Hand-over after the visit to a builder of small CNC machines and Cartesian robots.

They need an enclosed linear stage: a motor-driven slide for one axis, with its running parts under a cover. Their open slides clog with chips and have to be stripped too often. They and similar builders would take about 1,000 a year. It is a middle-priced product: cost matters, but not at the expense of accuracy.

What it must do:
- Stroke 200 mm, at up to 100 mm/s.
- Carry 70 kg level. That load may bear on one side of the moving platform only.
- Lift 35 kg upright (343 N), starting at 1 m/s², with the load's centre up to 50 mm off the mounting face.
- Return to a position within 0.05 mm either way.
- Survive being driven into its end stop by a stalled 2 N m motor.

What it must fit:
- No more than 410 mm long without motor, 120 mm wide and 80 mm high. Mass up to 4.5 kg without motor.
- The buyer fits his own NEMA 23 stepper: pilot 38.1 mm, four M5 screws on a 47.14 mm square, shaft 21 mm long and 8 mm thick, on some motors 6.35 mm. Motor, driver, brake and switches are his.
- It bolts to a flat bed with M5 screws, at places that differ from machine to machine. Limit and home switches go on with M3 screws, anywhere along the travel.

Surroundings: a workshop, with chips and some coolant splash. No ingress rating is asked for, but neither may fall straight onto the running parts.

Service: greasing and changing the motor must be possible with the load left on the stage, since realigning a spindle or gripper costs them half a day.

## Design

The upright lift sets the drive. With about 1 kg of moving parts, 36 kg × (9.81 + 1) m/s² = 390 N. A belt on a pulley that moves 60 mm a turn needs 343 N × 0.06 m / 2π = 3.3 N m just to hold the load, more than the 2 N m motor has. A ball screw with 5 mm lead needs 390 × 0.005 / (2π × 0.9) = 0.34 N m, say 0.4 with drag. It turns at 1,200 rpm for 100 mm/s. A 10 mm lead would halve the speed, but a full step of 1.8° would then be 0.05 mm, the whole tolerance. With 5 mm it is 0.025. I take a 16 x 5 screw with a flanged nut. It runs back under load, so upright use needs a motor with a brake.

**Getting the load out from under a cover**

A slit along the top would drop chips on the screw. Bellows fold to perhaps a fifth of their length, which adds some 80 mm to the stage and breaks the 410. So the roof is fixed, and the carriage leaves sideways through a slot under each skirt, then rises outside as two wings. Their tops, at z = 70 from the underside, stand 2 mm above the roof. Each has five M5 threads, and the rows are 95 apart. The wall of the base turns inward under each slot as an 8 mm ledge, and its upturned lip runs just under a groove of the carriage. That makes a labyrinth with no wearing strip.

The price is a thin neck, 4.5 mm at the groove. With 70 kg on one wing the lever from the wing's middle to y = 34 is 13.5 mm, so 687 N × 13.5 = 9,270 N mm. On the weaker side, screw holes and a grease pocket leave about 79 mm of length: 9,270 / (79 × 4.5² / 6) = 35 MPa. That is low for 6061-T6, even if the corners see double.

Two size 9 profile rails stand 57 apart, with two long blocks each, rated 2.55 kN. The one-sided load puts 687 × (0.5 + 47.5 / 57) = 916 N on the near rail, 458 N a block. Upright, at the start of a lift, the load pulls with 35 × 10.81 = 378 N, 86 mm from the screw: 378 × 86 / 46 / 2 = 353 N a block. Size 12 blocks are 27 wide. Between walls 80 apart their rails would come inward to about y = 20, and the nut's flange is still 21.8 from centre at that height. The small rails carry the load and pass it.

**Two hundred of stroke inside the length**

A bearing housing with the coupling behind it takes 63.5 mm. If the carriage stopped in front of it, the stage would be 61 mm longer, 431 in all. A housing outside the end plate costs much the same. So I put the motor bracket under the roof and let the carriage pass over it through a tunnel 34 wide, with its ceiling at z = 52.5. The bracket's nose is 33 wide and reaches z = 51.5. The length then adds up as two plates 20, idle block 12, bracket flange 8, bumpers 16, carriage 108, and 206 of travel: 370. The stroke ends 3 mm short of the bumpers at each end.

The screw lies at z = 34, so the NEMA 23 face falls inside a plate 85 wide that reaches z = 68. All plate screws are sunk, so the motor sits flat. Its shaft fills the 11 mm hub of a jaw coupling rated 5 N m. A second coupling for 6.35 mm shafts goes in the box.

**Keeping the screw in line with the rails**

Bearings in the end plates would be simpler, but then the screw loses its support whenever a plate comes off. Instead, bracket and idle block stand in seats of the base, milled in one set-up with the rail seats. The end plates follow them. The drive end has a matched pair of 7001 angular contact bearings, because the axial play of a plain deep-groove bearing would go straight into the position. A cap draws their outer rings together. A lock nut at 8 N m puts 8 / (0.2 × 0.012) = 3.3 kN on the inner rings, through two ground spacers. At the idle end a 6000 bearing slides in its bore as the screw warms.

The nut floats 0.25 mm in the carriage until both bearings hold the screw. Its six screws are then tightened through holes in the idle block. Seat play and milling can still leave about 0.04 mm of offset, which I estimate as 100 N across the nut near the ends of travel. Ball nuts aren't meant for side load, so its maker must say whether it stands that.

**Driven into the stop**

A stalled 2 N m gives 2 × 2π × 0.9 / 0.005 = 2.3 kN. Two polyurethane bumpers at each end take it, and there are 5 mm before metal meets. I estimate 2.9 mm of squash in a stall and up to 4 in an overrun with 70 kg. The idle end is worse, since its bumpers sit at z = 56.5. About the plate's lower edge that is 2.3 kN × 56 / 9.5 = 13.6 kN on three M5 screws, 4.5 kN each, if the block's own foot screws give no help. Just above their heads the 10 mm plate sees 2,260 × 40.5 / (85 × 10² / 6) = 65 MPa. Around the sunk heads I estimate 112, against a yield strength of at least 240. The overrun squashes the bumpers 4 / 2.9 = 1.4 times as far, so it puts at least 6.2 kN on each screw and 154 MPa in the plate. Polyurethane stiffens as it is squashed, so the true peak has still to be worked out. The blocks see 2,260 × 22.5 / 46 / 2 = 550 N each.

**How it is made at 1,000 a year**

Base, roof and carriage each get their own extrusion die. Milled from solid, the base would start as 3.3 kg of bar and end near 1 kg, and slots, grooves and ledges would all be cut. In the die they are free: two T-slots 40 apart for drop-in M5 nuts below, and side grooves for M3 nuts. A steel base of this section would weigh 3 kg and take the stage to about 5.7. Base and roof are 6063-T6. The carriage is 6061-T6, with stock on its block seats and wing tops. Plates, idle block, bracket and cap are milled from 6061-T6, since casting tools would not repay and the fits need cutting anyway. The spacers are turned from C45, and the screw lock is milled from it. Rails, screw, bearings, coupling and bumpers are bought.

**Assembly and service**

Four M3 nuts for the switches slide into one side groove first, because the end plates close it. Then come the rails with their blocks, and the carriage. Its eight outer screws drop through notches in the ledges, all at one carriage position. Screw, nut and first spacer follow, then the bracket with its bearings, drive plate, second spacer, lock nut and coupling. The idle bearing, idle block, idle plate and roof close it. The screw lock goes on last, on the edge of the idle plate. The stage holds no cables; the buyer's leads stay outside and stand still.

The nut is greased through the side slot, with roof and load in place, by a pointed nozzle no more than 6 mm across. For the blocks and the coupling, the idle plate and two roof screws come off and the roof is drawn out lengthwise under the load. That needs 370 mm of free room beyond the idle end.

Upright, the load runs down once the motor is off: up to 36 × 9.81 × 0.005 / 2π = 0.28 N m turns the screw. A prop under the load can slip, so the stage carries a lock for the screw, a steel plate with a hexagon. It is kept on the edge of the idle plate, on the side away from the switch nuts. With the idle plate off and the motor's brake still holding, the hexagon goes into the socket in the screw's idle end. One of the idle plate's upper M5 screws then clamps the lock to the idle block, 30 mm from the axis. Tightened to 2 N m it presses with 2 kN, and at a friction of 0.15 that holds 2,000 × 0.15 × 0.03 = 9 N m. A slot lets the lock turn by 34° at either of the block's two upper threads. Together they cover the hexagon's 60°, so it fits wherever a dead motor has left the screw. The roof is drawn out over it. The motor hub's clamp screw lies under the bracket's key hole at only one angle, and the locked screw can't be turned to it. So the motor is drawn off with its hub, which slips out of the spider. On the new motor the hub is clamped first, 8 mm from the motor's face and with its jaws turned to the spider's gaps. The lock stays on until that motor is bolted down and its brake holds. A label beside the motor must say that the lock goes on first; the model still lacks this label.

**Check against the brief**

- Stroke 200 mm: met, with 3 mm spare at each end.
- 100 mm/s: to be tested. The buyer's motor must still give 0.4 N m at 1,200 rpm.
- 70 kg level, on one side: met, 458 N on a block rated 2,550 and 35 MPa in the neck.
- 35 kg upright, 50 mm off: guides met at 353 N a block; the start at 1 m/s² depends on the same motor torque, plus what speeds up the motor's own rotor, and is to be tested.
- Repeatability 0.05 mm: to be tested. The nut's axial play goes straight into it, and the order for the screw must first set a limit on that play.
- Stall at 2 N m: to be tested, once the peak of an overrun is known. The end plates have the least margin.
- Size: met, 370 x 104 x 70 mm against 410 x 120 x 80.
- Mass: met by estimate, 3.7 kg against 4.5.
- NEMA 23 face and both shafts: met, with a 38.1 bore, four M5 threads on a 47.14 square, and coupling bores of 8 and 6.35.
- M5 fixing and M3 switches anywhere along the stage: met, slots and grooves run the base's full 350 mm.
- Chips and splash: to be tested. The eight notches interrupt the lip, and they lie open when the carriage is elsewhere. They need plugs, which aren't in the model yet.
- Greasing and motor change with the load on: open. All but the motor change upright can be done, given the room for the roof and a nozzle that slim; the buyer has still to be asked whether he has both. The motor change upright is to be tested: the screw lock must be on before the motor comes off, and by the sum it holds 9 N m against 0.28. A lock that slips or is forgotten drops 35 kg on whoever works there, so the stage isn't released for upright use until it bears the label and the lock has been tried with that load.
- Cost: not costed. Dies, milling and bought parts have to be priced at 1,000 a year before release.

One more weak spot is mine: the guide blocks are tapped only 3 mm deep, so their screws hold by 2.5 mm of thread and need thread locker.

design.py (build123d, millimetres) builds the pieces and their assembly, and ends with product, the parts list, where each made piece names the folder of its shop programs. Its other words: bodies: what moves as one, the first standing still; joins: how the copies of a body hold; joints: a tree, each at 0 in the pose drawn; flexible: thin and springy; stops: copies that meet at the end of a range; couples: gears, screws, belts and cables; order: each copy with the way it comes from, and how far; show: about six seconds of the product at work; part_of: the larger machine; carries: the load of its use; yearly: how many are made in a year; spec: the ratings, loads, sizes and flows of such a product; aside: pushed off its place meanwhile; tools: tool points with their payload; unit: two parts of one bought reducer or screw. Part 1 of 2:

FILE: design.py
"""Enclosed ball screw stage: 200 stroke, 16 x 5 screw, two profile rails, NEMA 23 face."""

import math

from build123d import *


# The pieces are built with x from the idle end to the drive end, and heights from the underside.
# The finished stage is turned so that its travel runs along y.
LENGTH = 370
STROKE = 200
AXIS_Z = 34  # height of the screw
CARRIAGE_X = 136.5
LEAD_IN = 0.5  # chamfer of bores and spigots
SPIGOT_PLAY = 0.06  # comes off each spigot's diameter

# Metric threads: pitch, clearance hole, and a socket head's diameter, height and key
PITCH = {3: 0.5, 4: 0.7, 5: 0.8, 6: 1}
CLEAR = {3: 3.4, 4: 4.5, 5: 5.5}
CAP_HEAD = {3: (5.5, 3, 2.5), 4: (7, 4, 3), 5: (8.5, 5, 4)}

# End plates
PLATE_W, HEIGHT, PLATE_T = 85, 68, 10
PLATE_LIFT = 0.5  # the stage stands on its base and the plates stay clear
PLATE_LIP = 2  # stands in front of the roof's end
PLATE_CHAMFER = 0.5
CROWN_W, EAVES_Z = 38, 60
REBATE_Z = 47.5  # the step that takes the roof
REBATE_PLAY, REBATE_R = 0.5, 2
END_SCREW, END_SINK_D, END_SINK, END_SINK_CHAMFER = 5, 10, 5.5, 0.3
PORTS = [(-33.5, 11), (0, 8), (33.5, 11)]  # (y, z) of the screws into the base
UPPER_SCREWS = [(-29, 42), (29, 42)]  # (y, z) of the screws into the idle block and the bracket
IDLE_RECESS_D, IDLE_RECESS = 32, 2.5  # centres the idle block
PILOT_D, MOTOR_SQUARE, MOTOR_SCREW = 38.1, 47.14, 5  # NEMA 23 motor face

# Roof
BODY_W = 84
SKIRT_Z = 48.5
ROOF_T = 2
ROOF_PLAY = 0.4  # between each end and the plate's lip
ROOF_L = LENGTH - 2 * (PLATE_LIP + ROOF_PLAY)
ROOF_SCREW, ROOF_SCREW_X = 3, 7
ROOF_HEAD_D, ROOF_SINK_D = 5.5, 6.3  # ISO 7046 head in its ISO 15065 countersink
ROOF_SCREW_L, ROOF_THREAD = 8, 7

# Base
BASE_L = LENGTH - 2 * PLATE_T
WALL_Z = 40
WALL_T, FLOOR_Y, FLOOR_Z, PAD_Y, PAD_Z = 2, 14, 13, 22, 17.5  # wall, floor, and the pads under the rails
LEDGE_W = 8  # the built-in baffle: each wall turns inward under the side slot
LEDGE_T, LIP_W, LIP_H = 2, 1.5, 1.5  # its upturned lip keeps chips and splash off the rail
SUPPORT_Z, SUPPORT_PLAY = 12.5, 0.04  # the seats of both screw supports are milled with those of the rails, H7 wide; the play comes off each foot
SEAT_R, SEAT_RUN_OUT, SEAT_MOUTH = 4.5, 5, 2
GROOVE_Z, GROOVE_W, GROOVE_LIP = 10.2, 3.5, 1.2
GROOVE_H, GROOVE_DEEP = 5.8, 2.7  # room for ISO 4032 M3 nuts
SLOT_Y = 20  # two T-slots below take drop-in nuts, by which the stage is bolted down
SLOT_W, SLOT_LIP, SLOT_ROOM, SLOT_DEEP, SLOT_BEVEL = 6.2, 1.8, 11, 6.1, 2.5  # slot 6 of 20-series profiles, for M5 nuts
CHAMBER_Y, CHAMBER_W, CHAMBER_LOW, CHAMBER_TOP = 8.5, 8.5, 2.5, 9.5
PORT_THREAD = 14
EDGE_R = 0.4  # least radius of the extrusion dies
NUT_COUNT, NUT_PITCH, NUT_X = 4, 6.6, 356.5  # spare nuts in the near groove
NUT_D, NUT_AF, NUT_T = 3, 5.5, 2.4  # ISO 4032 M3

# Profile rails, miniature 9, with long blocks
RAIL_Y, RAIL_Z, RAIL_X, RAIL_L = 28.5, 16, 188, 320
RAIL_W, RAIL_H, RAIL_WAIST, RAIL_PITCH = 9, 6.5, 7.4, 20
RAIL_SCREW, RAIL_HOLE, RAIL_SINK_D, RAIL_SINK, RAIL_THREAD = 3, 3.5, 6, 3.5, 6
RAIL_PLAY = 0.3  # outside each rail; its inner side lies against a milled shoulder
RAIL_CHAMFER = 0.3
RAIL_HOLES = RAIL_L // RAIL_PITCH
BLOCK_L, BLOCK_STEEL, BLOCK_W, BLOCK_H, BLOCK_GAP = 39.9, 29.9, 20, 10, 2
BLOCK_BX, BLOCK_BY, BLOCK_SCREW, BLOCK_THREAD = 16, 15, 3, 3
BLOCK_SPAN = 46
BLOCK_OIL_D, BLOCK_OIL_Z, BLOCK_OIL_DEEP = 1, 8.2, 3  # a grease needle's hole in each end cap

# Carriage
CARRIAGE_L, CARRIAGE_W, WING_T, WING_LOW, WING_TOP = 108, 104, 9, 41.5, 70
WING_HOLES = [-46.5, -32.5, 0, 32.5, 46.5]  # from the middle of a wing
WING_SCREW, WING_CHAMFER = 5, 0.4
WING_THREAD = 10
NECK_TOP = 47  # passes under the roof's skirt
SADDLE_Y, SADDLE_TOP, SADDLE_R = 32.5, 62, 10
LIP_CLEAR = 1  # between the ledge's lip and its groove under the neck
FOOT_Y, FOOT_T = 39, 3.5
KEEL_Y, KEEL_Z, KEEL_END = 19, 16.5, 40  # the nut's housing between the blocks, as extruded
DATUM_H, BLOCK_FLOAT = 3, 1  # the near blocks lie against a milled shoulder; the far ones find their place on their rail
TUNNEL_Y, TUNNEL_Z, TUNNEL_R = 17, 52.5, 8.5  # passes over the motor bracket
RECESS_D = 50  # for the nut's flange
POCKET_Y, POCKET_Z, POCKET_W, POCKET_H, POCKET_DEEP, POCKET_R = 28.5, 45, 19, 15, 11, 4.5  # for the nipple and the gun's nozzle
SADDLE_SINK_D, SADDLE_SINK = 6, 8.5
NUT_SCREW, NUT_THREAD = 5, 9.5  # the ball nut's six screws
NUT_ROOM = 28.5  # the ball nut finds the screw's axis in this bore before its flange is tightened

# Ball screw 16 x 5 with its flanged nut
SCREW_D, LEAD, THREAD_L = 16, 5, 271
BALL_CIRCLE, TRACK_R = 16.4, 1.65  # for 1/8 inch balls
SHOULDER_X = 292  # the drive end of the ball thread
JOURNAL_D, JOURNAL_L, LOCK_THREAD, LOCK_PITCH = 12, 36, 14, 1
STUB_D, STUB_L = 10, 15
IDLE_D, IDLE_L = 10, 11
HOLD_KEY, HOLD_DEEP = 5, 5  # hexagon socket in the idle end: a key holds the screw while the lock nut is tightened
CLIP_GROOVE_D, CLIP_GROOVE_W, CLIP_T = 9.6, 1.1, 1  # DIN 471 10 x 1
BALL_NUT_D, BALL_NUT_L, FLANGE_D, FLANGE_T, FLANGE_FLAT, FLANGE_PCD = 28, 50, 48, 10, 40, 38
FLANGE_ANGLES = [0, 45, 135, 180, 225, 315]
OIL_ANGLE = 22.5  # DIN 69051 form B: the grease port lies on the flange's round flank, between two screw holes
NIPPLE_D, NIPPLE_THREAD, NIPPLE_AF, NIPPLE_BODY, NIPPLE_WAY = 6, 5.5, 9, 8, 2.5  # funnel nipple DIN 3405 B
NIPPLE_LEAN, NIPPLE_KNEE, FUNNEL_D, FUNNEL_L = 45, 4.5, 6, 7

# Screw supports and bumpers. The motor bracket lies under the roof, behind the drive plate
BEARING_W = 8
FIXED_BEARING_D, IDLE_BEARING_D = 28, 26  # 7001 and 6000
FIXED_LAND, IDLE_LAND = 17.1, 15.1  # outside of their inner rings
RING_FACE, RING_FRONT = 2.2, 1.4  # width of an outer ring's face, and of the narrow front of a 7001
SPACER_D, SPACER_L, SPACER_BORE, SPACER_CHAMFER = 16, 6, 12.05, 0.2
LOCK_AF, LOCK_T = 19, 8  # a deep socket, 26 across, reaches it through the motor's pilot bore
LOCK_SET, LOCK_SET_L, TIP_D, TIP_OUT, TIP_IN = 3, 4, 1.4, 0.7, 0.8  # the lock nut's set screw and its brass tip
SUPPORT_Y, SUPPORT_KNEE, SUPPORT_R = 33.5, 36, 3  # outline of the idle block and the bracket's flange
IDLE_BLOCK_T, IDLE_SPIGOT, IDLE_FOOT_W, IDLE_ANKLE, IDLE_ANKLE_R, IDLE_SCREW, IDLE_THREAD = 12, 2, 42, 23, 11, 3, 6
HEAD_ROOM_D, HEAD_ROOM, FLANGE_KEY_D = 9.5, 2, 5.5  # in the idle block: room for the flange screws' heads in an overrun, and for their driver
BRACKET_W, BRACKET_TOP, BRACKET_FLANGE, BRACKET_SPIGOT = 33, 51.5, 8, 3
BRACKET_CHIN_W, BRACKET_CHIN_Z, BRACKET_CROWN, BRACKET_RELIEF = 28, 14.5, 58, 0.5  # the flange hangs clear of the base, so that only the nose is seated
SHOULDER_D, SHOULDER_T, COUPLING_ROOM = 23, 5.5, 29
WINDOW_L, WINDOW_W, WINDOW_R, KEY_HOLE_D = 24, 24, 4.5, 4.5
FOOT_SCREW, FOOT_THREAD, FOOT_KEY_D = 4, 8.2, 8
CAP_T, CAP_SPIGOT, CAP_BORE, CAP_RELIEF = 5, 2, 17, 0.6
CAP_GAP = 0.5  # the cap bears on the outer rings, never on the bracket
CAP_SCREW, CAP_ACROSS, CAP_UP, CAP_THREAD = 4, 25, 27, 8.5
BUMPER_D, BUMPER_L, BUMPER_PLATE_D, BUMPER_PLATE_T = 10, 8, 8, 1.5
BUMPER_STUD, BUMPER_STUD_L, BUMPER_THREAD = 4, 6, 7.5
IDLE_BUMPERS = [(-20.5, 56.5), (20.5, 56.5)]  # (y, z); they meet the saddle above the nipple's pocket
DRIVE_BUMPERS = [(-26, 51.5), (26, 51.5)]

# Screw lock, for a motor change upright. It is kept on the idle plate's edge, and is clamped to the idle block by one of that plate's upper screws
HOLD_T, HOLD_W, HOLD_TAIL, HOLD_REACH, HOLD_R = 4.5, 28, 12, 36, 4  # tail and reach count from the hexagon's axis
HOLD_HEX, HOLD_IN = HOLD_KEY - 0.1, 4
HOLD_RELIEF_D, HOLD_RELIEF = 34, 2.3  # clears the idle block's spigot
HOLD_SLOT_OFF, HOLD_SLOT_L, HOLD_SLOT_W = 29.5, 23.6, 6.6  # with the block's two upper threads it covers every angle of the screw
KEEPER_SCREW, KEEPER_OFF, KEEPER_Z, KEEPER_THREAD = 3, 8, 26, 7

# Jaw coupling
COUPLING_D, COUPLING_L, HUB_L, JAW_GAP, JAW_COUNT, MOTOR_SHAFT = 25, 30, 11, 0.5, 3, 8
SPIDER_CORE_D, SPIDER_BORE, JAW_ROOT_D = 13.6, 8.5, 14
CLAMP_SCREW, CLAMP_OFF, CLAMP_SEAT, CLAMP_SINK_D, CLAMP_SLIT = 3, 8.5, 3.5, 5.8, 1

# Places that follow from the sizes
BLOCK_TOP = RAIL_Z + BLOCK_H
WING_Y = (CARRIAGE_W - WING_T) / 2
BEARING_X = SHOULDER_X + SPACER_L  # the fixed pair begins here
NOSE_X = BEARING_X - CAP_SPIGOT + CAP_GAP
BRACKET_L = LENGTH - PLATE_T - NOSE_X
CAP_H = 2 * (BRACKET_TOP - AXIS_Z)
SEAT_L = BEARING_X + 2 * BEARING_W - NOSE_X
FOOT_X = SEAT_L + SHOULDER_T / 2  # from the bracket's nose
WINDOW_X = SEAT_L + SHOULDER_T + WINDOW_L / 2
LOCK_X = BEARING_X + 2 * BEARING_W + SPACER_L
COUPLING_X = SHOULDER_X + JOURNAL_L + STUB_L - HUB_L
KEY_HOLE_X = COUPLING_X + COUPLING_L - HUB_L / 2 - NOSE_X  # over the motor hub's clamp screw
IDLE_BEARING_X = SHOULDER_X - THREAD_L - BEARING_W
IDLE_STOP = PLATE_T + IDLE_BLOCK_T + BUMPER_L
DRIVE_STOP = LENGTH - PLATE_T - BRACKET_FLANGE - BUMPER_L
OVERTRAVEL = (DRIVE_STOP - IDLE_STOP - CARRIAGE_L - STROKE) / 2  # from each end of the stroke to the bumpers
SLOPE = math.atan2(HEIGHT - EAVES_Z, (PLATE_W - CROWN_W) / 2)
RAIL_XS = [RAIL_X + (k - (RAIL_HOLES - 1) / 2) * RAIL_PITCH for k in range(RAIL_HOLES)]
LEDGE_Y, LIP_Z = BODY_W / 2 - LEDGE_W, WALL_Z + LIP_H
DATUM_Y = RAIL_Y - BLOCK_W / 2
KEEL_SIDES = [-DATUM_Y, DATUM_Y - BLOCK_FLOAT]
NIPPLE_TURN = math.degrees(math.asin(math.tan(math.radians(OIL_ANGLE)) / math.tan(math.radians(NIPPLE_LEAN))))  # levels the funnel
BLOCK_XS = [CARRIAGE_L / 2 + side * BLOCK_SPAN / 2 for side in (-1, 1)]
BLOCK_SCREW_XS = [x + side * BLOCK_BX / 2 for x in BLOCK_XS for side in (-1, 1)]
INNER_ROW = [(x, side * (RAIL_Y - BLOCK_BY / 2)) for side in (-1, 1) for x in BLOCK_SCREW_XS]
OUTER_ROW = [(x, side * (RAIL_Y + BLOCK_BY / 2)) for side in (-1, 1) for x in BLOCK_SCREW_XS]
NOTCHES = [(CARRIAGE_X + x - PLATE_T, y) for x, y in OUTER_ROW]  # in the ledges; all eight outer block screws go in with the carriage in one place
WING_ROW = [(CARRIAGE_L / 2 + x, side * WING_Y) for side in (-1, 1) for x in WING_HOLES]
FLANGE_HOLES = [(FLANGE_PCD / 2 * math.cos(math.radians(a)), AXIS_Z + FLANGE_PCD / 2 * math.sin(math.radians(a))) for a in FLANGE_ANGLES]
CORNERS = [(-1, -1), (1, -1), (1, 1), (-1, 1)]
CAP_HOLES = [(u * CAP_ACROSS / 2, AXIS_Z + v * CAP_UP / 2) for u, v in CORNERS]
MOTOR_HOLES = [(u * MOTOR_SQUARE / 2, AXIS_Z + v * MOTOR_SQUARE / 2) for u, v in CORNERS]
RAIL_SEATS = [(-RAIL_Y - RAIL_W / 2 - RAIL_PLAY, -RAIL_Y + RAIL_W / 2), (RAIL_Y - RAIL_W / 2, RAIL_Y + RAIL_W / 2 + RAIL_PLAY)]
SUPPORT_SEATS = [(0, 1, IDLE_BLOCK_T, IDLE_FOOT_W), (BASE_L, -1, BRACKET_L, BRACKET_W)]  # the base's end, the way in from it, the foot's length and width
IDLE_FEET = [(IDLE_BLOCK_T / 2, side * CHAMBER_Y) for side in (-1, 1)]  # screws from below, in the base's places
BRACKET_FEET = [(NOSE_X + FOOT_X - PLATE_T, side * CHAMBER_Y) for side in (-1, 1)]
LOW = (Align.CENTER, Align.CENTER, Align.MIN)
HIGH = (Align.CENTER, Align.CENTER, Align.MAX)


# ---------------------------------------------------------------- outlines, as corners (y, z, radius)

def both_sides(half):
    """A closed outline from its right half."""
    return half + [(-y, z, r) for y, z, r in reversed(half)]


def outline(corners):
    """A sketch through the corners, each rounded by its radius."""
    with BuildSketch() as sketch:
        Polygon(*[c[:2] for c in corners], align=None)
        for radius in sorted({c[2] for c in corners} - {0}):
            spots = [c[:2] for c in corners if c[2] == radius]
            fillet([v for v in sketch.vertices() if any(math.dist((v.X, v.Y), s) < 1e-6 for s in spots)], radius)
    return sketch.sketch


def roof_line(y, under=0):
    """Height of the roof's shoulder at y, or of a face that lies so far under it."""
    return HEIGHT - (y - CROWN_W / 2) * math.tan(SLOPE) - under / math.cos(SLOPE)


def crown_edge(under, below):
    """Where such a face meets a flat that lies so far below the crown."""
    return CROWN_W / 2 + (below - under / math.cos(SLOPE)) / math.tan(SLOPE)


def base_section():
    side, under, e = BODY_W / 2, WALL_Z - LEDGE_T, EDGE_R
    slot = [(SLOT_W / 2, 0), (SLOT_W / 2, SLOT_LIP), (SLOT_ROOM / 2, SLOT_LIP), (SLOT_ROOM / 2, SLOT_DEEP - SLOT_BEVEL), (SLOT_ROOM / 2 - SLOT_BEVEL, SLOT_DEEP)]
    groove = [(0, GROOVE_W / 2, e), (GROOVE_LIP, GROOVE_W / 2, e), (GROOVE_LIP, GROOVE_H / 2, 0), (GROOVE_LIP + GROOVE_DEEP, GROOVE_H / 2, 0)]
    return both_sides([
        *[(SLOT_Y - u, z, e) for u, z in slot], *[(SLOT_Y + u, z, e) for u, z in reversed(slot)],
        (side, 0, e),
        *[(side - u, GROOVE_Z - v, r) for u, v, r in groove], *[(side - u, GROOVE_Z + v, r) for u, v, r in reversed(groove)],
        (side, WALL_Z, e), (LEDGE_Y + LIP_W, WALL_Z, e), (LEDGE_Y + LIP_W, LIP_Z, e), (LEDGE_Y, LIP_Z, e), (LEDGE_Y, under, e),
        (side - WALL_T, under, 1), (side - WALL_T, PAD_Z, 1), (PAD_Y, PAD_Z, 1), (FLOOR_Y, FLOOR_Z, 1),
    ])


def seat_outline(end, way, length, width):
    """A support's seat as (x, y, radius), counterclockwise; it is open at the base's end, where its mouth flares."""
    half = [(0, width / 2 + LEAD_IN, 0), (SEAT_MOUTH, width / 2, 0), (length + SEAT_RUN_OUT, width / 2, SEAT_R)]
    corners = [(x, -y, r) for x, y, r in half] + half[::-1]
    return [(end + way * x, way * y, r) for x, y, r in corners]


def roof_section():
    side, inside = BODY_W / 2, BODY_W / 2 - ROOF_T
    return both_sides([
        (crown_edge(ROOF_T, ROOF_T), HEIGHT - ROOF_T, 1), (inside, roof_line(inside, ROOF_T), EDGE_R), (inside, SKIRT_Z, EDGE_R),
        (side, SKIRT_Z, EDGE_R), (side, roof_line(side), 1), (CROWN_W / 2, HEIGHT, 3),
    ])


def plate_outline():
    return both_sides([(PLATE_W / 2, PLATE_LIFT, 0), (PLATE_W / 2, EAVES_Z, 0), (CROWN_W / 2, HEIGHT, 0)])


def rebate_outline(reach=PLATE_W / 2):
    """What is left of a plate under the roof: the crown bears, shoulders and skirts have play."""
    under = ROOF_T + REBATE_PLAY
    inside = BODY_W / 2 - under
    return both_sides([
        (reach, PLATE_LIFT, 0), (reach, REBATE_Z, 0), (inside, REBATE_Z, REBATE_R), (inside, roof_line(inside, under), 0),
        (crown_edge(under, ROOF_T), HEIGHT - ROOF_T, 0),
    ])


def idle_block_outline():
    foot = (IDLE_FOOT_W - SUPPORT_PLAY) / 2
    return both_sides([(foot, SUPPORT_Z, 0), (foot, IDLE_ANKLE, IDLE_ANKLE_R), (SUPPORT_Y, SUPPORT_KNEE, SUPPORT_R), (SUPPORT_Y, SADDLE_TOP, SADDLE_R)])


def nose_outline():
    foot = (BRACKET_W - SUPPORT_PLAY) / 2
    return both_sides([(foot, SUPPORT_Z, 0), (foot, BRACKET_TOP, 0)])


def bracket_flange_outline():
    return both_sides([(BRACKET_CHIN_W / 2, BRACKET_CHIN_Z, 0), (SUPPORT_Y, SUPPORT_KNEE, SUPPORT_R), (SUPPORT_Y, BRACKET_CROWN, SUPPORT_R)])


def carriage_section(stock=0):
    """The extrusion has stock on the block seats and the wing tops."""
    side, groove_y, groove_z, e = CARRIAGE_W / 2, LEDGE_Y + LIP_W + LIP_CLEAR, LIP_Z + LIP_CLEAR, EDGE_R
    return both_sides([
        (KEEL_Y, KEEL_Z, 3), (KEEL_Y, BLOCK_TOP - stock, 0), (FOOT_Y, BLOCK_TOP - stock, 0), (FOOT_Y, BLOCK_TOP + FOOT_T, e),
        (SADDLE_Y, BLOCK_TOP + FOOT_T, e), (SADDLE_Y, groove_z, 1), (groove_y, groove_z, e), (groove_y, WING_LOW, e),
        (side, WING_LOW, e), (side, WING_TOP + stock, 0), (side - WING_T, WING_TOP + stock, 0), (side - WING_T, NECK_TOP, e),
        (SADDLE_Y, NECK_TOP, e), (SADDLE_Y, SADDLE_TOP, SADDLE_R),
    ])


def across(x, way=1):
    """A sketch plane at x with y and z as its axes; its normal points along x, or against it."""
    return Plane(origin=(x, 0, 0), x_dir=(0, way, 0), z_dir=(way, 0, 0))


def tap_drill(d):
    return d - PITCH[d]


def drilled_depth(d, thread):
    return thread + 2.5 * PITCH[d]


def tapped_hole(d, thread, drilled=None):
    """A blind thread under z = 0, with the drill's run-on and point below it."""
    core, deep = tap_drill(d) / 2, drilled or drilled_depth(d, thread)
    with BuildPart() as hole:
        with BuildSketch(Plane.XZ):
            Polygon((0, 0), (0, -deep - core * math.tan(math.radians(20))), (core, -deep), (core, -thread), (d / 2, -thread), (d / 2, 0), align=None)
        revolve(axis=Axis.Z)
    return hole.part


def rims(part, x, d):
    """The round edges of diameter d about the screw's axis that lie at x."""
    return [e for e in part.edges().filter_by(GeomType.CIRCLE) if abs(e.radius - d / 2) < 1e-4 and (e.arc_center - Vector(x, 0, AXIS_Z)).length < 1e-4]


# ---------------------------------------------------------------- made pieces

def base_profile():
    with BuildSketch() as profile:
        add(outline(base_section()))
        with Locations(*[(side * CHAMBER_Y, (CHAMBER_LOW + CHAMBER_TOP) / 2) for side in (-1, 1)]):
            RectangleRounded(CHAMBER_W, CHAMBER_TOP - CHAMBER_LOW, EDGE_R, mode=Mode.SUBTRACT)
        with Locations(*PORTS):
            Circle(tap_drill(END_SCREW) / 2, mode=Mode.SUBTRACT)
    return profile.sketch


def make_base():
    profile, rail_hole = base_profile(), tapped_hole(RAIL_SCREW, RAIL_THREAD)
    seats = [outline(seat_outline(*seat)) for seat in SUPPORT_SEATS]
    with BuildPart() as base:
        with BuildSketch(Plane.YZ):
            add(profile)
        extrude(amount=BASE_L)
        with BuildSketch(Plane.XY.offset(RAIL_Z)):  # rail seats
            for y0, y1 in RAIL_SEATS:
                with Locations((BASE_L / 2, (y0 + y1) / 2)):
                    Rectangle(BASE_L, y1 - y0)
        extrude(amount=PAD_Z - RAIL_Z, mode=Mode.SUBTRACT)
        with BuildSketch(Plane.XY.offset(SUPPORT_Z)):  # their floors and flanks hold the screw's bearings in line with the rails
            add(seats)
        extrude(amount=PAD_Z - SUPPORT_Z, mode=Mode.SUBTRACT)
        with Locations(*[(x - PLATE_T, side * RAIL_Y, RAIL_Z) for x in RAIL_XS for side in (-1, 1)]):
            add(rail_hole, mode=Mode.SUBTRACT)
        for feet, screw in ((IDLE_FEET, IDLE_SCREW), (BRACKET_FEET, FOOT_SCREW)):  # the supports' screws, from below
            with Locations(*feet):
                Cylinder(CLEAR[screw] / 2, FLOOR_Z, align=LOW, mode=Mode.SUBTRACT)
                Cylinder(FOOT_KEY_D / 2, CHAMBER_LOW + EDGE_R, align=LOW, mode=Mode.SUBTRACT)
        with Locations(*[(x, y, LIP_Z) for x, y in NOTCHES]):
            Cylinder(SADDLE_SINK_D / 2, LIP_H + LEDGE_T + 1, align=HIGH, mode=Mode.SUBTRACT)
        with Locations(across(0, -1), across(BASE_L)):  # threads in the ports
            with Locations(*PORTS):
                Cylinder(END_SCREW / 2, PORT_THREAD, align=HIGH, mode=Mode.SUBTRACT)
    return base.part


def make_roof():
    section = outline(roof_section())
    with BuildPart() as roof:
        with BuildSketch(Plane.YZ):
            add(section)
        extrude(amount=ROOF_L / 2, both=True)
        with Locations((0, 0, HEIGHT)):
            with GridLocations(LENGTH - 2 * ROOF_SCREW_X, 1, 2, 1):
                CounterSinkHole(CLEAR[ROOF_SCREW] / 2, ROOF_SINK_D / 2, counter_sink_angle=90)
    return roof.part


def end_plate():
    """What both plates share. The outer face lies on x = 0."""
    face, under_roof, roof_hole = outline(plate_outline()), outline(rebate_outline()), tapped_hole(ROOF_SCREW, ROOF_THREAD)
    with BuildPart() as plate:
        with BuildSketch(Plane.YZ):
            add(face)
        extrude(amount=PLATE_LIP)
        with BuildSketch(across(PLATE_LIP)):
            add(under_roof)
        extrude(amount=PLATE_T - PLATE_LIP)
        chamfer(plate.faces().sort_by(Axis.X)[0].edges(), PLATE_CHAMFER)
        with Locations(across(0, -1)):
            with Locations(*PORTS, *UPPER_SCREWS):
                CounterBoreHole(CLEAR[END_SCREW] / 2, END_SINK_D / 2, END_SINK)
        chamfer(plate.faces().sort_by(Axis.X)[0].edges().filter_by(GeomType.CIRCLE), END_SINK_CHAMFER)
        with Locations((ROOF_SCREW_X, 0, HEIGHT - ROOF_T)):
            add(roof_hole, mode=Mode.SUBTRACT)
    return plate.part


def make_idle_plate():
    blank, keeper_hole = end_plate(), tapped_hole(KEEPER_SCREW, KEEPER_THREAD)
    with BuildPart() as plate:
        add(blank)
        with Locations(across(PLATE_T)):
            with Locations((0, AXIS_Z)):
                Cylinder(IDLE_RECESS_D / 2, IDLE_RECESS, align=HIGH, mode=Mode.SUBTRACT)
        with Locations(Location((PLATE_T / 2, PLATE_W / 2, KEEPER_Z), (-90, 0, 0))):  # the screw lock is kept here
            add(keeper_hole, mode=Mode.SUBTRACT)
        chamfer(rims(plate, PLATE_T, IDLE_RECESS_D), LEAD_IN)
    return plate.part


def make_drive_plate():
    blank = end_plate()
    with BuildPart() as plate:
        add(blank)
        with Locations(across(0, -1)):
            with Locations((0, AXIS_Z)):  # one bore centres both the motor and the bracket
                Hole(PILOT_D / 2)
            with Locations(*MOTOR_HOLES):
                Hole(MOTOR_SCREW / 2)
        chamfer(rims(plate, 0, PILOT_D) + rims(plate, PLATE_T, PILOT_D), LEAD_IN)
    return plate.part


def make_idle_block():
    """It stays on its seat when the idle plate is taken off to draw the roof out."""
    face = outline(idle_block_outline())
    stud_hole, foot_hole = tapped_hole(BUMPER_STUD, BUMPER_THREAD), tapped_hole(IDLE_SCREW, IDLE_THREAD)
    with BuildPart() as block:
        with BuildSketch(Plane.YZ):
            add(face)
        extrude(amount=IDLE_BLOCK_T)
        chamfer(block.faces().sort_by(Axis.X)[-1].edges(), LEAD_IN)
        with BuildSketch(across(0, -1)):
            with Locations((0, AXIS_Z)):
                Circle((IDLE_RECESS_D - SPIGOT_PLAY) / 2)
        extrude(amount=IDLE_SPIGOT)
        with Locations(across(IDLE_BLOCK_T)):
            with Locations((0, AXIS_Z)):  # H7: the outer ring slides as the screw warms
                Hole(IDLE_BEARING_D / 2)
            with Locations(*UPPER_SCREWS):
                Hole(END_SCREW / 2)
            with Locations(*IDLE_BUMPERS):
                add(stud_hole, mode=Mode.SUBTRACT)
            with Locations(*FLANGE_HOLES):
                CounterBoreHole(FLANGE_KEY_D / 2, HEAD_ROOM_D / 2, HEAD_ROOM)
        with Locations(*[Location((x, y, SUPPORT_Z), (180, 0, 0)) for x, y in IDLE_FEET]):
            add(foot_hole, mode=Mode.SUBTRACT)
        chamfer(rims(block, IDLE_BLOCK_T, IDLE_BEARING_D) + rims(block, -IDLE_SPIGOT, IDLE_RECESS_D - SPIGOT_PLAY), LEAD_IN)
    return block.part


def make_motor_bracket():
    """The nose, which holds the fixed bearings, lies on x = 0."""
    nose, flange = outline(nose_outline()), outline(bracket_flange_outline())
    cap_hole, foot_hole = tapped_hole(CAP_SCREW, CAP_THREAD), tapped_hole(FOOT_SCREW, FOOT_THREAD)
    end = BRACKET_L + BRACKET_SPIGOT
    with BuildPart() as bracket:
        with BuildSketch(Plane.YZ):
            add(nose)
        extrude(amount=BRACKET_L - BRACKET_FLANGE)
        chamfer(bracket.faces().sort_by(Axis.X)[0].edges(), LEAD_IN)
        with BuildSketch(across(BRACKET_L - BRACKET_FLANGE)):  # relief between foot and flange
            add(nose)
            add(flange, mode=Mode.SUBTRACT)
        extrude(amount=-BRACKET_RELIEF, mode=Mode.SUBTRACT)
        with BuildSketch(across(BRACKET_L - BRACKET_FLANGE)):
            add(flange)
        extrude(amount=BRACKET_FLANGE)
        with BuildSketch(across(BRACKET_L)):
            with Locations((0, AXIS_Z)):
                Circle((PILOT_D - SPIGOT_PLAY) / 2)
        extrude(amount=BRACKET_SPIGOT)
        with Locations(across(0, -1)):
            with Locations((0, AXIS_Z)):  # H7 seat, and the shoulder of the outer rings
                CounterBoreHole(SHOULDER_D / 2, FIXED_BEARING_D / 2, SEAT_L)
            with Locations(*CAP_HOLES):
                add(cap_hole, mode=Mode.SUBTRACT)
        with Locations(across(end)):
            with Locations((0, AXIS_Z)):
                Cylinder(COUPLING_ROOM / 2, end - SEAT_L - SHOULDER_T, align=HIGH, mode=Mode.SUBTRACT)
        chamfer(rims(bracket, 0, FIXED_BEARING_D) + rims(bracket, end, PILOT_D - SPIGOT_PLAY), LEAD_IN)
        with BuildSketch(Plane.XY.offset(BRACKET_TOP)):  # key window over the lock nut and the coupling
            with Locations((WINDOW_X, 0)):
                RectangleRounded(WINDOW_L, WINDOW_W, WINDOW_R)
        extrude(amount=AXIS_Z - BRACKET_TOP, mode=Mode.SUBTRACT)
        with Locations((KEY_HOLE_X, -CLAMP_OFF, AXIS_Z)):
            Cylinder(KEY_HOLE_D / 2, BRACKET_CROWN - AXIS_Z, align=LOW, mode=Mode.SUBTRACT)
        with Locations(across(BRACKET_L - BRACKET_FLANGE, -1)):
            with Locations(*UPPER_SCREWS):
                Cylinder(END_SCREW / 2, BRACKET_FLANGE, align=HIGH, mode=Mode.SUBTRACT)
            with Locations(*DRIVE_BUMPERS):
                Cylinder(BUMPER_STUD / 2, BRACKET_FLANGE, align=HIGH, mode=Mode.SUBTRACT)
        with Locations(*[Location((FOOT_X, side * CHAMBER_Y, SUPPORT_Z), (180, 0, 0)) for side in (-1, 1)]):
            add(foot_hole, mode=Mode.SUBTRACT)
    return bracket.part


def make_bearing_cap():
    with BuildPart() as cap:
        with BuildSketch():
            RectangleRounded(BRACKET_W, CAP_H, SUPPORT_R)
        extrude(amount=CAP_T)
        with Locations((0, 0, CAP_T)):
            Cylinder((FIXED_BEARING_D - SPIGOT_PLAY) / 2, CAP_SPIGOT, align=LOW)
        chamfer(cap.faces().sort_by(Axis.Z)[-1].edges(), LEAD_IN)
        with Locations((0, 0, CAP_T + CAP_SPIGOT)):  # relieved, so that it presses the outer ring only
            CounterBoreHole(CAP_BORE / 2, SHOULDER_D / 2, CAP_RELIEF)
        with GridLocations(CAP_ACROSS, CAP_UP, 2, 2):
            Hole(CLEAR[CAP_SCREW] / 2)
    return cap.part


def make_spacer():
    with BuildPart() as spacer:
        Cylinder(SPACER_D / 2, SPACER_L, align=LOW)
        Hole(SPACER_BORE / 2)
        chamfer(spacer.edges().filter_by(GeomType.CIRCLE), SPACER_CHAMFER)
    return spacer.part


def make_screw_lock():
    """The hexagon stands along z on the side that is clamped to the idle block."""
    hexagon = socket(HOLD_HEX, HOLD_T + HOLD_IN, HOLD_IN + HOLD_RELIEF + 1)
    with BuildPart() as lock:
        with BuildSketch():
            with Locations(((HOLD_REACH - HOLD_TAIL) / 2, 0)):
                RectangleRounded(HOLD_REACH + HOLD_TAIL, HOLD_W, HOLD_R)
            with Locations((HOLD_SLOT_OFF, 0)):
                SlotOverall(HOLD_SLOT_L, HOLD_SLOT_W, rotation=90, mode=Mode.SUBTRACT)
            with Locations((-KEEPER_OFF, 0)):
                Circle(CLEAR[KEEPER_SCREW] / 2, mode=Mode.SUBTRACT)
        extrude(amount=HOLD_T)
        with Locations((0, 0, HOLD_T)):
            Cylinder(HOLD_RELIEF_D / 2, HOLD_RELIEF, align=HIGH, mode=Mode.SUBTRACT)
        add(hexagon)
        chamfer(lock.faces().sort_by(Axis.Z)[-1].edges(), 0.3)
    return lock.part


def make_carriage():
    """The idle end lies on x = 0."""
    section = outline(carriage_section())
    wing_hole, nut_hole = tapped_hole(WING_SCREW, WING_THREAD), tapped_hole(NUT_SCREW, NUT_THREAD, BLOCK_SCREW_XS[0] - FLANGE_T)
    with BuildPart() as carriage:
        with BuildSketch(Plane.YZ):
            add(section)
        extrude(amount=CARRIAGE_L)
        chamfer(carriage.edges().group_by(Axis.Z)[-1], WING_CHAMFER)
        with BuildSketch(Plane.XY.offset(TUNNEL_Z)):
            with Locations((CARRIAGE_L, 0)):
                RectangleRounded(2 * (CARRIAGE_L - KEEL_END), 2 * TUNNEL_Y, TUNNEL_R)
        extrude(amount=-TUNNEL_Z, mode=Mode.SUBTRACT)
        with BuildSketch(Plane.XY.offset(BLOCK_TOP)):  # the keel's sides; beyond its end only the near blocks' shoulder goes on
            Rectangle(CARRIAGE_L, CARRIAGE_W, align=(Align.MIN, Align.CENTER))
            with Locations((0, KEEL_SIDES[0])):
                Rectangle(KEEL_END, KEEL_SIDES[1] - KEEL_SIDES[0], align=(Align.MIN, Align.MIN), mode=Mode.SUBTRACT)
                Rectangle(CARRIAGE_L, DATUM_Y, align=(Align.MIN, Align.MIN), mode=Mode.SUBTRACT)
        extrude(amount=-BLOCK_TOP, mode=Mode.SUBTRACT)
        with Locations((CARRIAGE_L, 0, BLOCK_TOP - DATUM_H)):
            Box(2 * (CARRIAGE_L - KEEL_END), CARRIAGE_W, BLOCK_TOP, align=HIGH, mode=Mode.SUBTRACT)
        with BuildSketch(Plane.YZ):  # recess for the nut's flange
            with Locations((0, AXIS_Z)):
                Circle(RECESS_D / 2)
        extrude(amount=FLANGE_T, mode=Mode.SUBTRACT)
        with BuildSketch(Plane.YZ):  # the nipple looks out through the far side slot, past the wing's end
            with Locations((POCKET_Y, POCKET_Z)):
                RectangleRounded(POCKET_W, POCKET_H, POCKET_R)
        extrude(amount=POCKET_DEEP, mode=Mode.SUBTRACT)
        with Locations(across(FLANGE_T, -1)):
            with Locations((0, AXIS_Z)):
                Hole(NUT_ROOM / 2)
            with Locations(*FLANGE_HOLES):
                add(nut_hole, mode=Mode.SUBTRACT)
        chamfer(rims(carriage, FLANGE_T, NUT_ROOM), LEAD_IN)
        with Locations(*[(x, y, SADDLE_TOP) for x, y in INNER_ROW]):
            CounterBoreHole(CLEAR[BLOCK_SCREW] / 2, SADDLE_SINK_D / 2, SADDLE_SINK)
        with Locations(*[(x, y, NECK_TOP) for x, y in OUTER_ROW]):  # these screws drop through the neck and the ledge onto the foot
            CounterBoreHole(CLEAR[BLOCK_SCREW] / 2, SADDLE_SINK_D / 2, NECK_TOP - WING_LOW)
        with Locations(*[(x, y, WING_TOP) for x, y in WING_ROW]):
            add(wing_hole, mode=Mode.SUBTRACT)
        chamfer(carriage.edges().filter_by(GeomType.CIRCLE).group_by(Axis.Z)[-1], WING_CHAMFER)
    return carriage.part


# ---------------------------------------------------------------- bought pieces

def rail_section(play=0):
    w, waist, h = RAIL_W / 2 + play, RAIL_WAIST / 2 + play, RAIL_H
    return outline(both_sides([(w, 0, 0), (w, 0.45 * h, 0), (waist, 0.58 * h, 0), (waist, 0.68 * h, 0), (w, 0.8 * h, 0), (w, 0.95 * h + play, 0), (w - 0.05 * h, h + play, 0)]))


def make_rail():
    section = rail_section()
    with BuildPart() as rail:
        with BuildSketch(Plane.YZ):
            add(section)
        extrude(amount=RAIL_L / 2, both=True)
        chamfer([edge for end in rail.faces().filter_by(Axis.X) for edge in end.edges()], RAIL_CHAMFER)
        with Locations((0, 0, RAIL_H)):
            with GridLocations(RAIL_PITCH, 1, RAIL_HOLES, 1):
                CounterBoreHole(RAIL_HOLE / 2, RAIL_SINK_D / 2, RAIL_SINK)
    return rail.part


def make_guide_block():
    track, high = rail_section(0.05), BLOCK_H - BLOCK_GAP
    with BuildPart() as block:
        with Locations((0, 0, BLOCK_GAP)):
            Box(BLOCK_STEEL, BLOCK_W, high, align=LOW)
            chamfer(block.edges().filter_by(Axis.X).group_by(Axis.Z)[-1], 0.2)
            Box(BLOCK_L, BLOCK_W - 0.6, high - 0.4, align=LOW)  # end caps and wipers
        with BuildSketch(Plane.YZ):
            add(track)
        extrude(amount=BLOCK_L, both=True, mode=Mode.SUBTRACT)
        with Locations((0, 0, BLOCK_H)):
            with GridLocations(BLOCK_BX, BLOCK_BY, 2, 2):
                Hole(BLOCK_SCREW / 2, BLOCK_THREAD)
        with Locations(across(-BLOCK_L / 2, -1), across(BLOCK_L / 2)):
            with Locations((0, BLOCK_OIL_Z)):
                Hole(BLOCK_OIL_D / 2, BLOCK_OIL_DEEP)
    return block.part


def make_ball_screw():
    """Along z: the shoulder at the fixed bearing lies on z = 0, the ball thread above it."""
    relief, hexagon = JOURNAL_L - LOCK_THREAD, socket(HOLD_KEY, THREAD_L + IDLE_L, HOLD_DEEP)
    with BuildPart() as turn:  # one turn of the ball track
        with BuildLine():
            Helix(LEAD, LEAD, BALL_CIRCLE / 2)
        with BuildSketch(Plane.XZ):
            with Locations((BALL_CIRCLE / 2, 0)):
                Circle(TRACK_R)
        sweep(is_frenet=True)
    with BuildPart() as screw:
        Cylinder(SCREW_D / 2, THREAD_L, align=LOW, rotation=(0, 0, 90))
        with Locations(*[(0, 0, k * LEAD) for k in range(-1, THREAD_L // LEAD + 2)]):
            add(turn.part, mode=Mode.SUBTRACT)
        Cylinder(JOURNAL_D / 2, JOURNAL_L, align=HIGH)
        Cylinder(STUB_D / 2, JOURNAL_L + STUB_L, align=HIGH)
        with Locations((0, 0, THREAD_L)):
            Cylinder(IDLE_D / 2, IDLE_L, align=LOW)
        ends = screw.edges().filter_by(GeomType.CIRCLE).sort_by(Axis.Z)
        chamfer([ends[0], ends[-1]], LEAD_IN)
        add(hexagon, mode=Mode.SUBTRACT)
        with BuildSketch(Plane.XY.offset(THREAD_L + BEARING_W)):  # circlip groove
            Circle(IDLE_D)
            Circle(CLIP_GROOVE_D / 2, mode=Mode.SUBTRACT)
        extrude(amount=CLIP_GROOVE_W, mode=Mode.SUBTRACT)
        with BuildSketch(Plane.XY.offset(-relief)):  # run-out of the lock nut's thread
            Circle(JOURNAL_D)
            Circle(JOURNAL_D / 2 - 0.7 * LOCK_PITCH, mode=Mode.SUBTRACT)
        extrude(amount=1.5 * LOCK_PITCH, mode=Mode.SUBTRACT)
    return screw.part


def grease_port():
    """The mouth of the nut's port, with z pointing out of it and x toward the flange's outer face."""
    out = Vector(math.cos(math.radians(OIL_ANGLE)), math.sin(math.radians(OIL_ANGLE)), 0)
    return Plane(origin=out * FLANGE_D / 2 + Vector(0, 0, FLANGE_T / 2), x_dir=(0, 0, -1), z_dir=out)


def make_ball_nut():
    """Along z from the flange's outer face; the flats face along y."""
    with BuildPart() as nut:
        with BuildSketch():
            Circle(FLANGE_D / 2)
            Rectangle(FLANGE_D, FLANGE_FLAT, mode=Mode.INTERSECT)
            with Locations(*[(y, z - AXIS_Z) for y, z in FLANGE_HOLES]):
                Circle(CLEAR[NUT_SCREW] / 2, mode=Mode.SUBTRACT)
        extrude(amount=FLANGE_T)
        Cylinder(BALL_NUT_D / 2, BALL_NUT_L, align=LOW)
        chamfer(nut.faces().sort_by(Axis.Z)[-1].edges(), 0.8)
        Hole(BALL_CIRCLE / 2)
        with Locations((0, 0, 0), (0, 0, BALL_NUT_L)):  # the wipers lie a little below the faces
            Cylinder((SCREW_D + BALL_NUT_D) / 4, 2, mode=Mode.SUBTRACT)
        with Locations(grease_port()):
            Cylinder(NIPPLE_D / 2, NIPPLE_THREAD + 2, align=HIGH, mode=Mode.SUBTRACT)
            Cylinder(NIPPLE_WAY / 2, FLANGE_D / 2, align=HIGH, mode=Mode.SUBTRACT)
    return nut.part


def make_grease_nipple():
    """The hexagon stands on z = 0, and the funnel leans toward +x."""
    rod = shank(NIPPLE_D, NIPPLE_THREAD)
    with BuildPart() as nipple:
        with BuildSketch():
            RegularPolygon(NIPPLE_AF / 2, 6, major_radius=False, rotation=30)
        extrude(amount=NIPPLE_BODY)
        add(rod)
        with Locations(Location((0, 0, NIPPLE_KNEE), (0, NIPPLE_LEAN, 0))):
            Cylinder(FUNNEL_D / 2, FUNNEL_L, align=LOW)
            with Locations((0, 0, FUNNEL_L)):  # a ball closes the funnel's floor
                Cone(NIPPLE_WAY / 2, FUNNEL_D / 2 - LEAD_IN, 1, align=HIGH, mode=Mode.SUBTRACT)
        with Locations((0, 0, NIPPLE_KNEE)):
            Cylinder(NIPPLE_WAY / 2, NIPPLE_KNEE + NIPPLE_THREAD, align=HIGH, mode=Mode.SUBTRACT)
    return nipple.part


def make_inner_ring(bore, land):
    with BuildPart() as ring:
        Cylinder(land / 2, BEARING_W, align=LOW)
        Hole(bore / 2)
        chamfer(ring.edges().filter_by(GeomType.CIRCLE).sort_by(SortBy.RADIUS)[:2], 0.3)
    return ring.part


def make_outer_ring(outside, land, front=RING_FACE):
    """Its back lies on z = 0; an angular contact bearing has a narrower front."""
    with BuildPart() as ring:
        Cylinder(outside / 2, BEARING_W, align=LOW)
        chamfer(ring.edges().filter_by(GeomType.CIRCLE), 0.3)
        Hole(land / 2 + 0.05)
        for z, face in ((0, RING_FACE), (BEARING_W, front)):  # the seals lie below the faces
            with Locations((0, 0, z)):
                Cylinder(outside / 2 - face, 0.6, mode=Mode.SUBTRACT)
    return ring.part


def make_circlip():
    inner, lug, back, gap, wide, eye = CLIP_GROOVE_D / 2, 3.3, 1.8, 2.4, 3, 1.5
    off = (gap + wide) / 2
    with BuildPart() as clip:
        with BuildSketch():
            with Locations((0, 0.2 * back)):
                Circle(inner + 0.8 * back)
            with Locations((-off, -0.6 * inner), (off, -0.6 * inner)):
                Rectangle(wide, inner + lug, align=(Align.CENTER, Align.MAX))
            Circle(inner + lug, mode=Mode.INTERSECT)
            Circle(inner, mode=Mode.SUBTRACT)
            Rectangle(gap, inner + 2 * lug, align=(Align.CENTER, Align.MAX), mode=Mode.SUBTRACT)
            with Locations(*[(x, -math.sqrt((inner + lug - eye) ** 2 - off**2)) for x in (-off, off)]):
                Circle(eye / 2, mode=Mode.SUBTRACT)
        extrude(amount=CLIP_T)
    return clip.part


def make_lock_nut():
    """Its set screw lies in the flat at +y."""
    with BuildPart() as nut:
        with BuildSketch():
            RegularPolygon(LOCK_AF / 2, 6, major_radius=False)
            Circle(JOURNAL_D / 2, mode=Mode.SUBTRACT)
        extrude(amount=LOCK_T)
        with Locations(Location((0, 0, LOCK_T / 2), (-90, 0, 0))):
            Cylinder(LOCK_SET / 2, LOCK_AF, align=LOW, mode=Mode.SUBTRACT)
    return nut.part


def jaw_sectors(start, count):
    """Sectors as wide as one jaw, evenly spaced."""
    spread, root = math.tan(math.pi / (4 * JAW_COUNT)), STUB_D / 2
    with BuildSketch() as sectors:
        with PolarLocations(0, count, start):
            Polygon((root, -spread * root), (COUPLING_D, -spread * COUPLING_D), (COUPLING_D, spread * COUPLING_D), (root, spread * root), align=None)
        Circle(COUPLING_D / 2, mode=Mode.INTERSECT)
    return sectors.sketch


def make_coupling_hub(bore):
    """Along z from its outer face; the slit lies at +x, and the clamp screw comes from +y."""
    jaws = jaw_sectors(180, JAW_COUNT)
    with BuildPart() as hub:
        with BuildSketch(Plane.XY.offset(HUB_L)):
            add(jaws)
            Circle(JAW_ROOT_D / 2, mode=Mode.SUBTRACT)
        extrude(amount=COUPLING_L - 2 * HUB_L - JAW_GAP)
        Cylinder(COUPLING_D / 2, HUB_L, align=LOW)
        chamfer(hub.faces().sort_by(Axis.Z)[0].edges(), LEAD_IN)
        Hole(bore / 2)
        Box(COUPLING_D, CLAMP_SLIT, HUB_L, align=(Align.MIN, Align.CENTER, Align.MIN), mode=Mode.SUBTRACT)
        with Locations(Location((CLAMP_OFF, 0, HUB_L / 2), (-90, 0, 0))):
            Cylinder(CLAMP_SCREW / 2, COUPLING_D, mode=Mode.SUBTRACT)
            Cylinder(CLEAR[CLAMP_SCREW] / 2, COUPLING_D, align=LOW, mode=Mode.SUBTRACT)
            with Locations((0, 0, CLAMP_SEAT)):
                Cylinder(CLAMP_SINK_D / 2, COUPLING_D, align=LOW, mode=Mode.SUBTRACT)
    return hub.part


def make_coupling_spider():
    legs = jaw_sectors(90 / JAW_COUNT, 2 * JAW_COUNT)
    with BuildPart() as spider:
        with BuildSketch():
            add(legs)
            Circle(SPIDER_CORE_D / 2)
            Circle(SPIDER_BORE / 2, mode=Mode.SUBTRACT)
        extrude(amount=COUPLING_L - 2 * HUB_L)
    return spider.part


def make_bumper():
    """The pad stands on z = 0, and is bonded to the plate of its stud."""
    with BuildPart() as bumper:
        Cylinder(BUMPER_D / 2, BUMPER_L, align=LOW)
        fillet(bumper.faces().sort_by(Axis.Z)[-1].edges(), 0.6)
        Cylinder(BUMPER_PLATE_D / 2, BUMPER_PLATE_T, align=LOW, mode=Mode.SUBTRACT)
    return bumper.part


def make_bumper_stud():
    rod = shank(BUMPER_STUD, BUMPER_STUD_L)
    with BuildPart() as stud:
        Cylinder(BUMPER_PLATE_D / 2, BUMPER_PLATE_T, align=LOW)
        add(rod)
    return stud.part


def shank(d, length):
    with BuildPart() as rod:
        Cylinder(d / 2, length, align=HIGH)
        chamfer(rod.faces().sort_by(Axis.Z)[0].edges(), 0.12 * d)
    return rod.part


def socket(key, top, deep):
    with BuildPart() as hexagon:
        with BuildSketch(Plane.XY.offset(top)):
            RegularPolygon(key / 2, 6, major_radius=False)
        extrude(amount=-deep)
    return hexagon.part


def make_cap_screw(d, length):
    head, high, key = CAP_HEAD[d]
    rod, hexagon = shank(d, length), socket(key, high, 0.55 * high)
    with BuildPart() as screw:
        Cylinder(head / 2, high, align=LOW)
        chamfer(screw.faces().sort_by(Axis.Z)[-1].edges(), 0.08 * d)
        add(rod)
        add(hexagon, mode=Mode.SUBTRACT)
    return screw.part


def make_roof_screw(length):
    rod = shank(ROOF_SCREW, length)
    with BuildPart() as screw:
        Cone(ROOF_SCREW / 2, ROOF_SINK_D / 2, (ROOF_SINK_D - ROOF_SCREW) / 2, align=HIGH)
        Cylinder(ROOF_HEAD_D / 2, length, align=HIGH, mode=Mode.INTERSECT)
        add(rod)
        for plane in (Plane.XZ, Plane.YZ):  # cross recess H1
            with BuildSketch(plane):
                Polygon((-1.6, 0), (-0.5, -1.8), (0.5, -1.8), (1.6, 0), align=None)
            extrude(amount=0.35, both=True, mode=Mode.SUBTRACT)
    return screw.part


def make_set_screw():
    """The end of its tip lies on z = 0."""
    hexagon = socket(1.5, LOCK_SET_L, 1.2)
    with BuildPart() as screw:
        with Locations((0, 0, TIP_OUT)):
            Cylinder(LOCK_SET / 2, LOCK_SET_L - TIP_OUT, align=LOW)
            chamfer(screw.edges().filter_by(GeomType.CIRCLE), 0.6 * PITCH[LOCK_SET])
            Cylinder(TIP_D / 2, TIP_IN, align=LOW, mode=Mode.SUBTRACT)
        add(hexagon, mode=Mode.SUBTRACT)
    return screw.part


def make_set_screw_tip():
    with BuildPart() as tip:
        Cylinder(TIP_D / 2, TIP_OUT + TIP_IN, align=LOW)
        chamfer(tip.faces().sort_by(Axis.Z)[0].edges(), 0.1)
    return tip.part


def make_groove_nut():
    with BuildPart() as nut:
        with BuildSketch():
            RegularPolygon(NUT_AF / 2, 6, major_radius=False)
        extrude(amount=NUT_T)
        with BuildSketch(Plane.XZ):  # chamfered corners, and the thread
            Polygon((NUT_D / 2, 0), (NUT_AF / 2 - 0.1, 0), (NUT_AF / 2 + 0.7, 0.45), (NUT_AF / 2 + 0.7, NUT_T - 0.45), (NUT_AF / 2 - 0.1, NUT_T), (NUT_D / 2, NUT_T), align=None)
        revolve(axis=Axis.Z, mode=Mode.INTERSECT)
    return nut.part


# ---------------------------------------------------------------- assembly

def facing(x, way, y=0, z=AXIS_Z):
    """Puts a piece's z along x (way 1) or against it (way -1), with its y upward."""
    return Location(Plane(origin=(x, y, z), x_dir=(0, way, 0), z_dir=(way, 0, 0)))

if __name__ == "__main__":
    rail, block = make_rail(), make_guide_block()
    spacer, bumper, stud, groove_nut = make_spacer(), make_bumper(), make_bumper_stud(), make_groove_nut()
    fixed_inner, fixed_outer = make_inner_ring(JOURNAL_D, FIXED_LAND), make_outer_ring(FIXED_BEARING_D, FIXED_LAND, RING_FRONT)
    m3x6, m3x8, m3x10, m3x30 = (make_cap_screw(3, length) for length in (6, 8, 10, 30))
    m4x10, m4x12 = (make_cap_screw(4, length) for length in (10, 12))
    m5x12, m5x16, m5x18 = (make_cap_screw(5, length) for length in (12, 16, 18))
    roof_screw = make_roof_screw(ROOF_SCREW_L)
    on_carriage = Pos(CARRIAGE_X, 0, 0)
    face_to_face = [facing(BEARING_X, 1), facing(BEARING_X + 2 * BEARING_W, -1)]
    hubs = [facing(COUPLING_X, 1), facing(COUPLING_X + COUPLING_L, -1)]
    buffers = [facing(x - way * BUMPER_L, way, y, z) for x, way, pair in ((IDLE_STOP, 1, IDLE_BUMPERS), (DRIVE_STOP, -1, DRIVE_BUMPERS)) for y, z in pair]
    on_thread = Pos(LOCK_X + LOCK_T / 2, 0, AXIS_Z + JOURNAL_D / 2)
    cap_x = NOSE_X - CAP_GAP - CAP_T
    assembly = Compound(children=[
        Pos(PLATE_T, 0, 0) * make_base(),  # Base-1
        Pos(LENGTH / 2, 0, 0) * make_roof(),  # Roof-1
        Pos(0, 0, 0) * make_idle_plate(),  # Idle plate-1
        Pos(LENGTH, 0, 0) * Rot(0, 0, 180) * make_drive_plate(),  # Drive plate-1
        Pos(PLATE_T, 0, 0) * make_idle_block(),  # Idle block-1
        Pos(NOSE_X, 0, 0) * make_motor_bracket(),  # Motor bracket-1
        facing(cap_x, 1) * make_bearing_cap(),  # Bearing cap-1
        on_carriage * make_carriage(),  # Carriage-1
        Pos(PLATE_T / 2 + KEEPER_OFF, PLATE_W / 2, KEEPER_Z) * Rot(-90, 0, 0) * make_screw_lock(),  # Screw lock-1
        *[Pos(RAIL_X, side * RAIL_Y, RAIL_Z) * rail for side in (-1, 1)],  # Rail
        *[on_carriage * Pos(x, side * RAIL_Y, RAIL_Z) * block for side in (-1, 1) for x in BLOCK_XS],  # Guide block
        facing(SHOULDER_X, -1) * make_ball_screw(),  # Ball screw-1
        facing(CARRIAGE_X, 1) * make_ball_nut(),  # Ball nut-1
        facing(CARRIAGE_X, 1) * Location(grease_port()) * Rot(0, 0, -NIPPLE_TURN) * make_grease_nipple(),  # Grease nipple-1
        *[facing(x, 1) * spacer for x in (SHOULDER_X, LOCK_X - SPACER_L)],  # Spacer
        *[place * fixed_inner for place in face_to_face],  # Fixed bearing inner ring
        *[place * fixed_outer for place in face_to_face],  # Fixed bearing outer ring
        facing(IDLE_BEARING_X, 1) * make_inner_ring(IDLE_D, IDLE_LAND),  # Idle bearing inner ring-1
        facing(IDLE_BEARING_X, 1) * make_outer_ring(IDLE_BEARING_D, IDLE_LAND),  # Idle bearing outer ring-1
        facing(IDLE_BEARING_X, -1) * make_circlip(),  # Circlip-1
        facing(LOCK_X, 1) * make_lock_nut(),  # Lock nut-1
        on_thread * make_set_screw(),  # Set screw-1
        on_thread * make_set_screw_tip(),  # Set screw tip-1
        hubs[0] * make_coupling_hub(STUB_D),  # Coupling screw hub-1
        facing(COUPLING_X + HUB_L, 1) * make_coupling_spider(),  # Coupling spider-1
        hubs[1] * make_coupling_hub(MOTOR_SHAFT),  # Coupling motor hub-1
        *[hub * Location((CLAMP_OFF, CLAMP_SEAT, HUB_L / 2), (-90, 0, 0)) * m3x10 for hub in hubs],  # Clamp screw
        *[place * bumper for place in buffers],  # Bumper
        *[place * stud for place in buffers],  # Bumper stud
        *[Pos(NUT_X - k * NUT_PITCH, GROOVE_LIP - BODY_W / 2, GROOVE_Z - (GROOVE_H - NUT_AF) / 2) * Rot(-90, 0, 0) * groove_nut for k in range(NUT_COUNT)],  # Groove nut
        *[facing(END_SINK, -1, y, z) * m5x16 for y, z in PORTS + UPPER_SCREWS],  # End screw
        *[facing(LENGTH - END_SINK, 1, y, z) * m5x16 for y, z in PORTS],  # End screw
        *[facing(LENGTH - END_SINK, 1, y, z) * m5x12 for y, z in UPPER_SCREWS],  # Bracket screw
        *[Pos(PLATE_T + x, y, CHAMBER_TOP) * Rot(180, 0, 0) * m4x10 for x, y in BRACKET_FEET],  # Bracket foot screw
        *[Pos(PLATE_T + x, y, CHAMBER_TOP) * Rot(180, 0, 0) * m3x8 for x, y in IDLE_FEET],  # Idle foot screw
        *[facing(cap_x, -1, y, z) * m4x12 for y, z in CAP_HOLES],  # Cap screw
        *[facing(CARRIAGE_X, -1, y, z) * m5x18 for y, z in FLANGE_HOLES],  # Flange screw
        *[on_carriage * Pos(x, y, SADDLE_TOP - SADDLE_SINK) * m3x30 for x, y in INNER_ROW],  # Inner block screw
        *[on_carriage * Pos(x, y, BLOCK_TOP + FOOT_T) * m3x6 for x, y in OUTER_ROW],  # Outer block screw
        *[Pos(x, side * RAIL_Y, RAIL_Z + RAIL_H - RAIL_SINK) * m3x8 for side in (-1, 1) for x in RAIL_XS],  # Rail screw
        *[Pos(x, 0, HEIGHT) * roof_screw for x in (ROOF_SCREW_X, LENGTH - ROOF_SCREW_X)],  # Roof screw
        Pos(PLATE_T / 2, PLATE_W / 2 + HOLD_T - HOLD_RELIEF, KEEPER_Z) * Rot(-90, 0, 0) * m3x8,  # Keeper screw-1
    ])
    assembly.location = Rot(0, 0, 90)


# ---------------------------------------------------------------- product

def copies(name, last, first=1):
    return [f"{name}-{k}" for k in range(first, last + 1)]


def thread(male, d, pitch, start, end):
    return {"male": male, "d": d, "pitch": pitch, "from": start, "to": end}


def put(names, way, travel):
    return {"put": [names] if isinstance(names, str) else names, "from": way, "travel": travel}


UP, DOWN, IDLE_END, DRIVE_END, FAR_SIDE = [0, 0, 1], [0, 0, -1], [0, -1, 0], [0, 1, 0], [-1, 0, 0]
BLACK = "black anodised"
SILVER = "natural anodised aluminium"
GUIDE = f"profile rail and carriage miniature 9, long, {RAIL_L} long, 2.55 kN"
BALL_SCREW = f"ball screw and nut 16 x 5, SFU1605, thread {THREAD_L} long, hexagon socket {HOLD_KEY} in the idle end, 13.5 kN"
# The pair's fronts are ground back by its maker: the cap draws the outer rings together, and that sets the preload.
FIXED_BEARING = "angular contact ball bearing 7001 A DF P5, 12 x 28 x 8, sealed, of a matched face-to-face pair with light preload"
COUPLING = "jaw coupling 25 x 30, clamp hubs, bores 10 and 8, 5 N m"  # a second one, for 6.35 shafts, lies in the box and is left out
BUMPER = f"polyurethane bumper {BUMPER_D} x {BUMPER_L} with stud M{BUMPER_STUD} x {BUMPER_STUD_L}, 90 Shore A"
SET_SCREW = "set screw with brass tip M3 x 4, socket 1.5"
TRAVEL = [IDLE_STOP - CARRIAGE_X, DRIVE_STOP - CARRIAGE_L - CARRIAGE_X]
TURN = -360 / LEAD  # degrees of the right-hand screw to a millimetre
PORT = grease_port()
OUT_OF_PORT = [-PORT.z_dir.X, 0, PORT.z_dir.Y]
COVERED = [f"Rail screw-{k}" for k, x in enumerate(2 * RAIL_XS, 1) if abs(x - CARRIAGE_X - CARRIAGE_L / 2) < (BLOCK_SPAN + BLOCK_L) / 2]  # under the blocks
LOAD_POINT = [0, CARRIAGE_X + CARRIAGE_L / 2, WING_TOP]

product = {
    "name": "Enclosed ball screw linear stage, 200 stroke",
    "yearly": 1000,
    "part_of": "CNC machine or Cartesian robot",
    "pieces": {
        "Base": {"folder": "base", "material": "aluminium 6063-T6", "finish": SILVER},
        "Roof": {"folder": "roof", "material": "aluminium 6063-T6", "finish": SILVER},
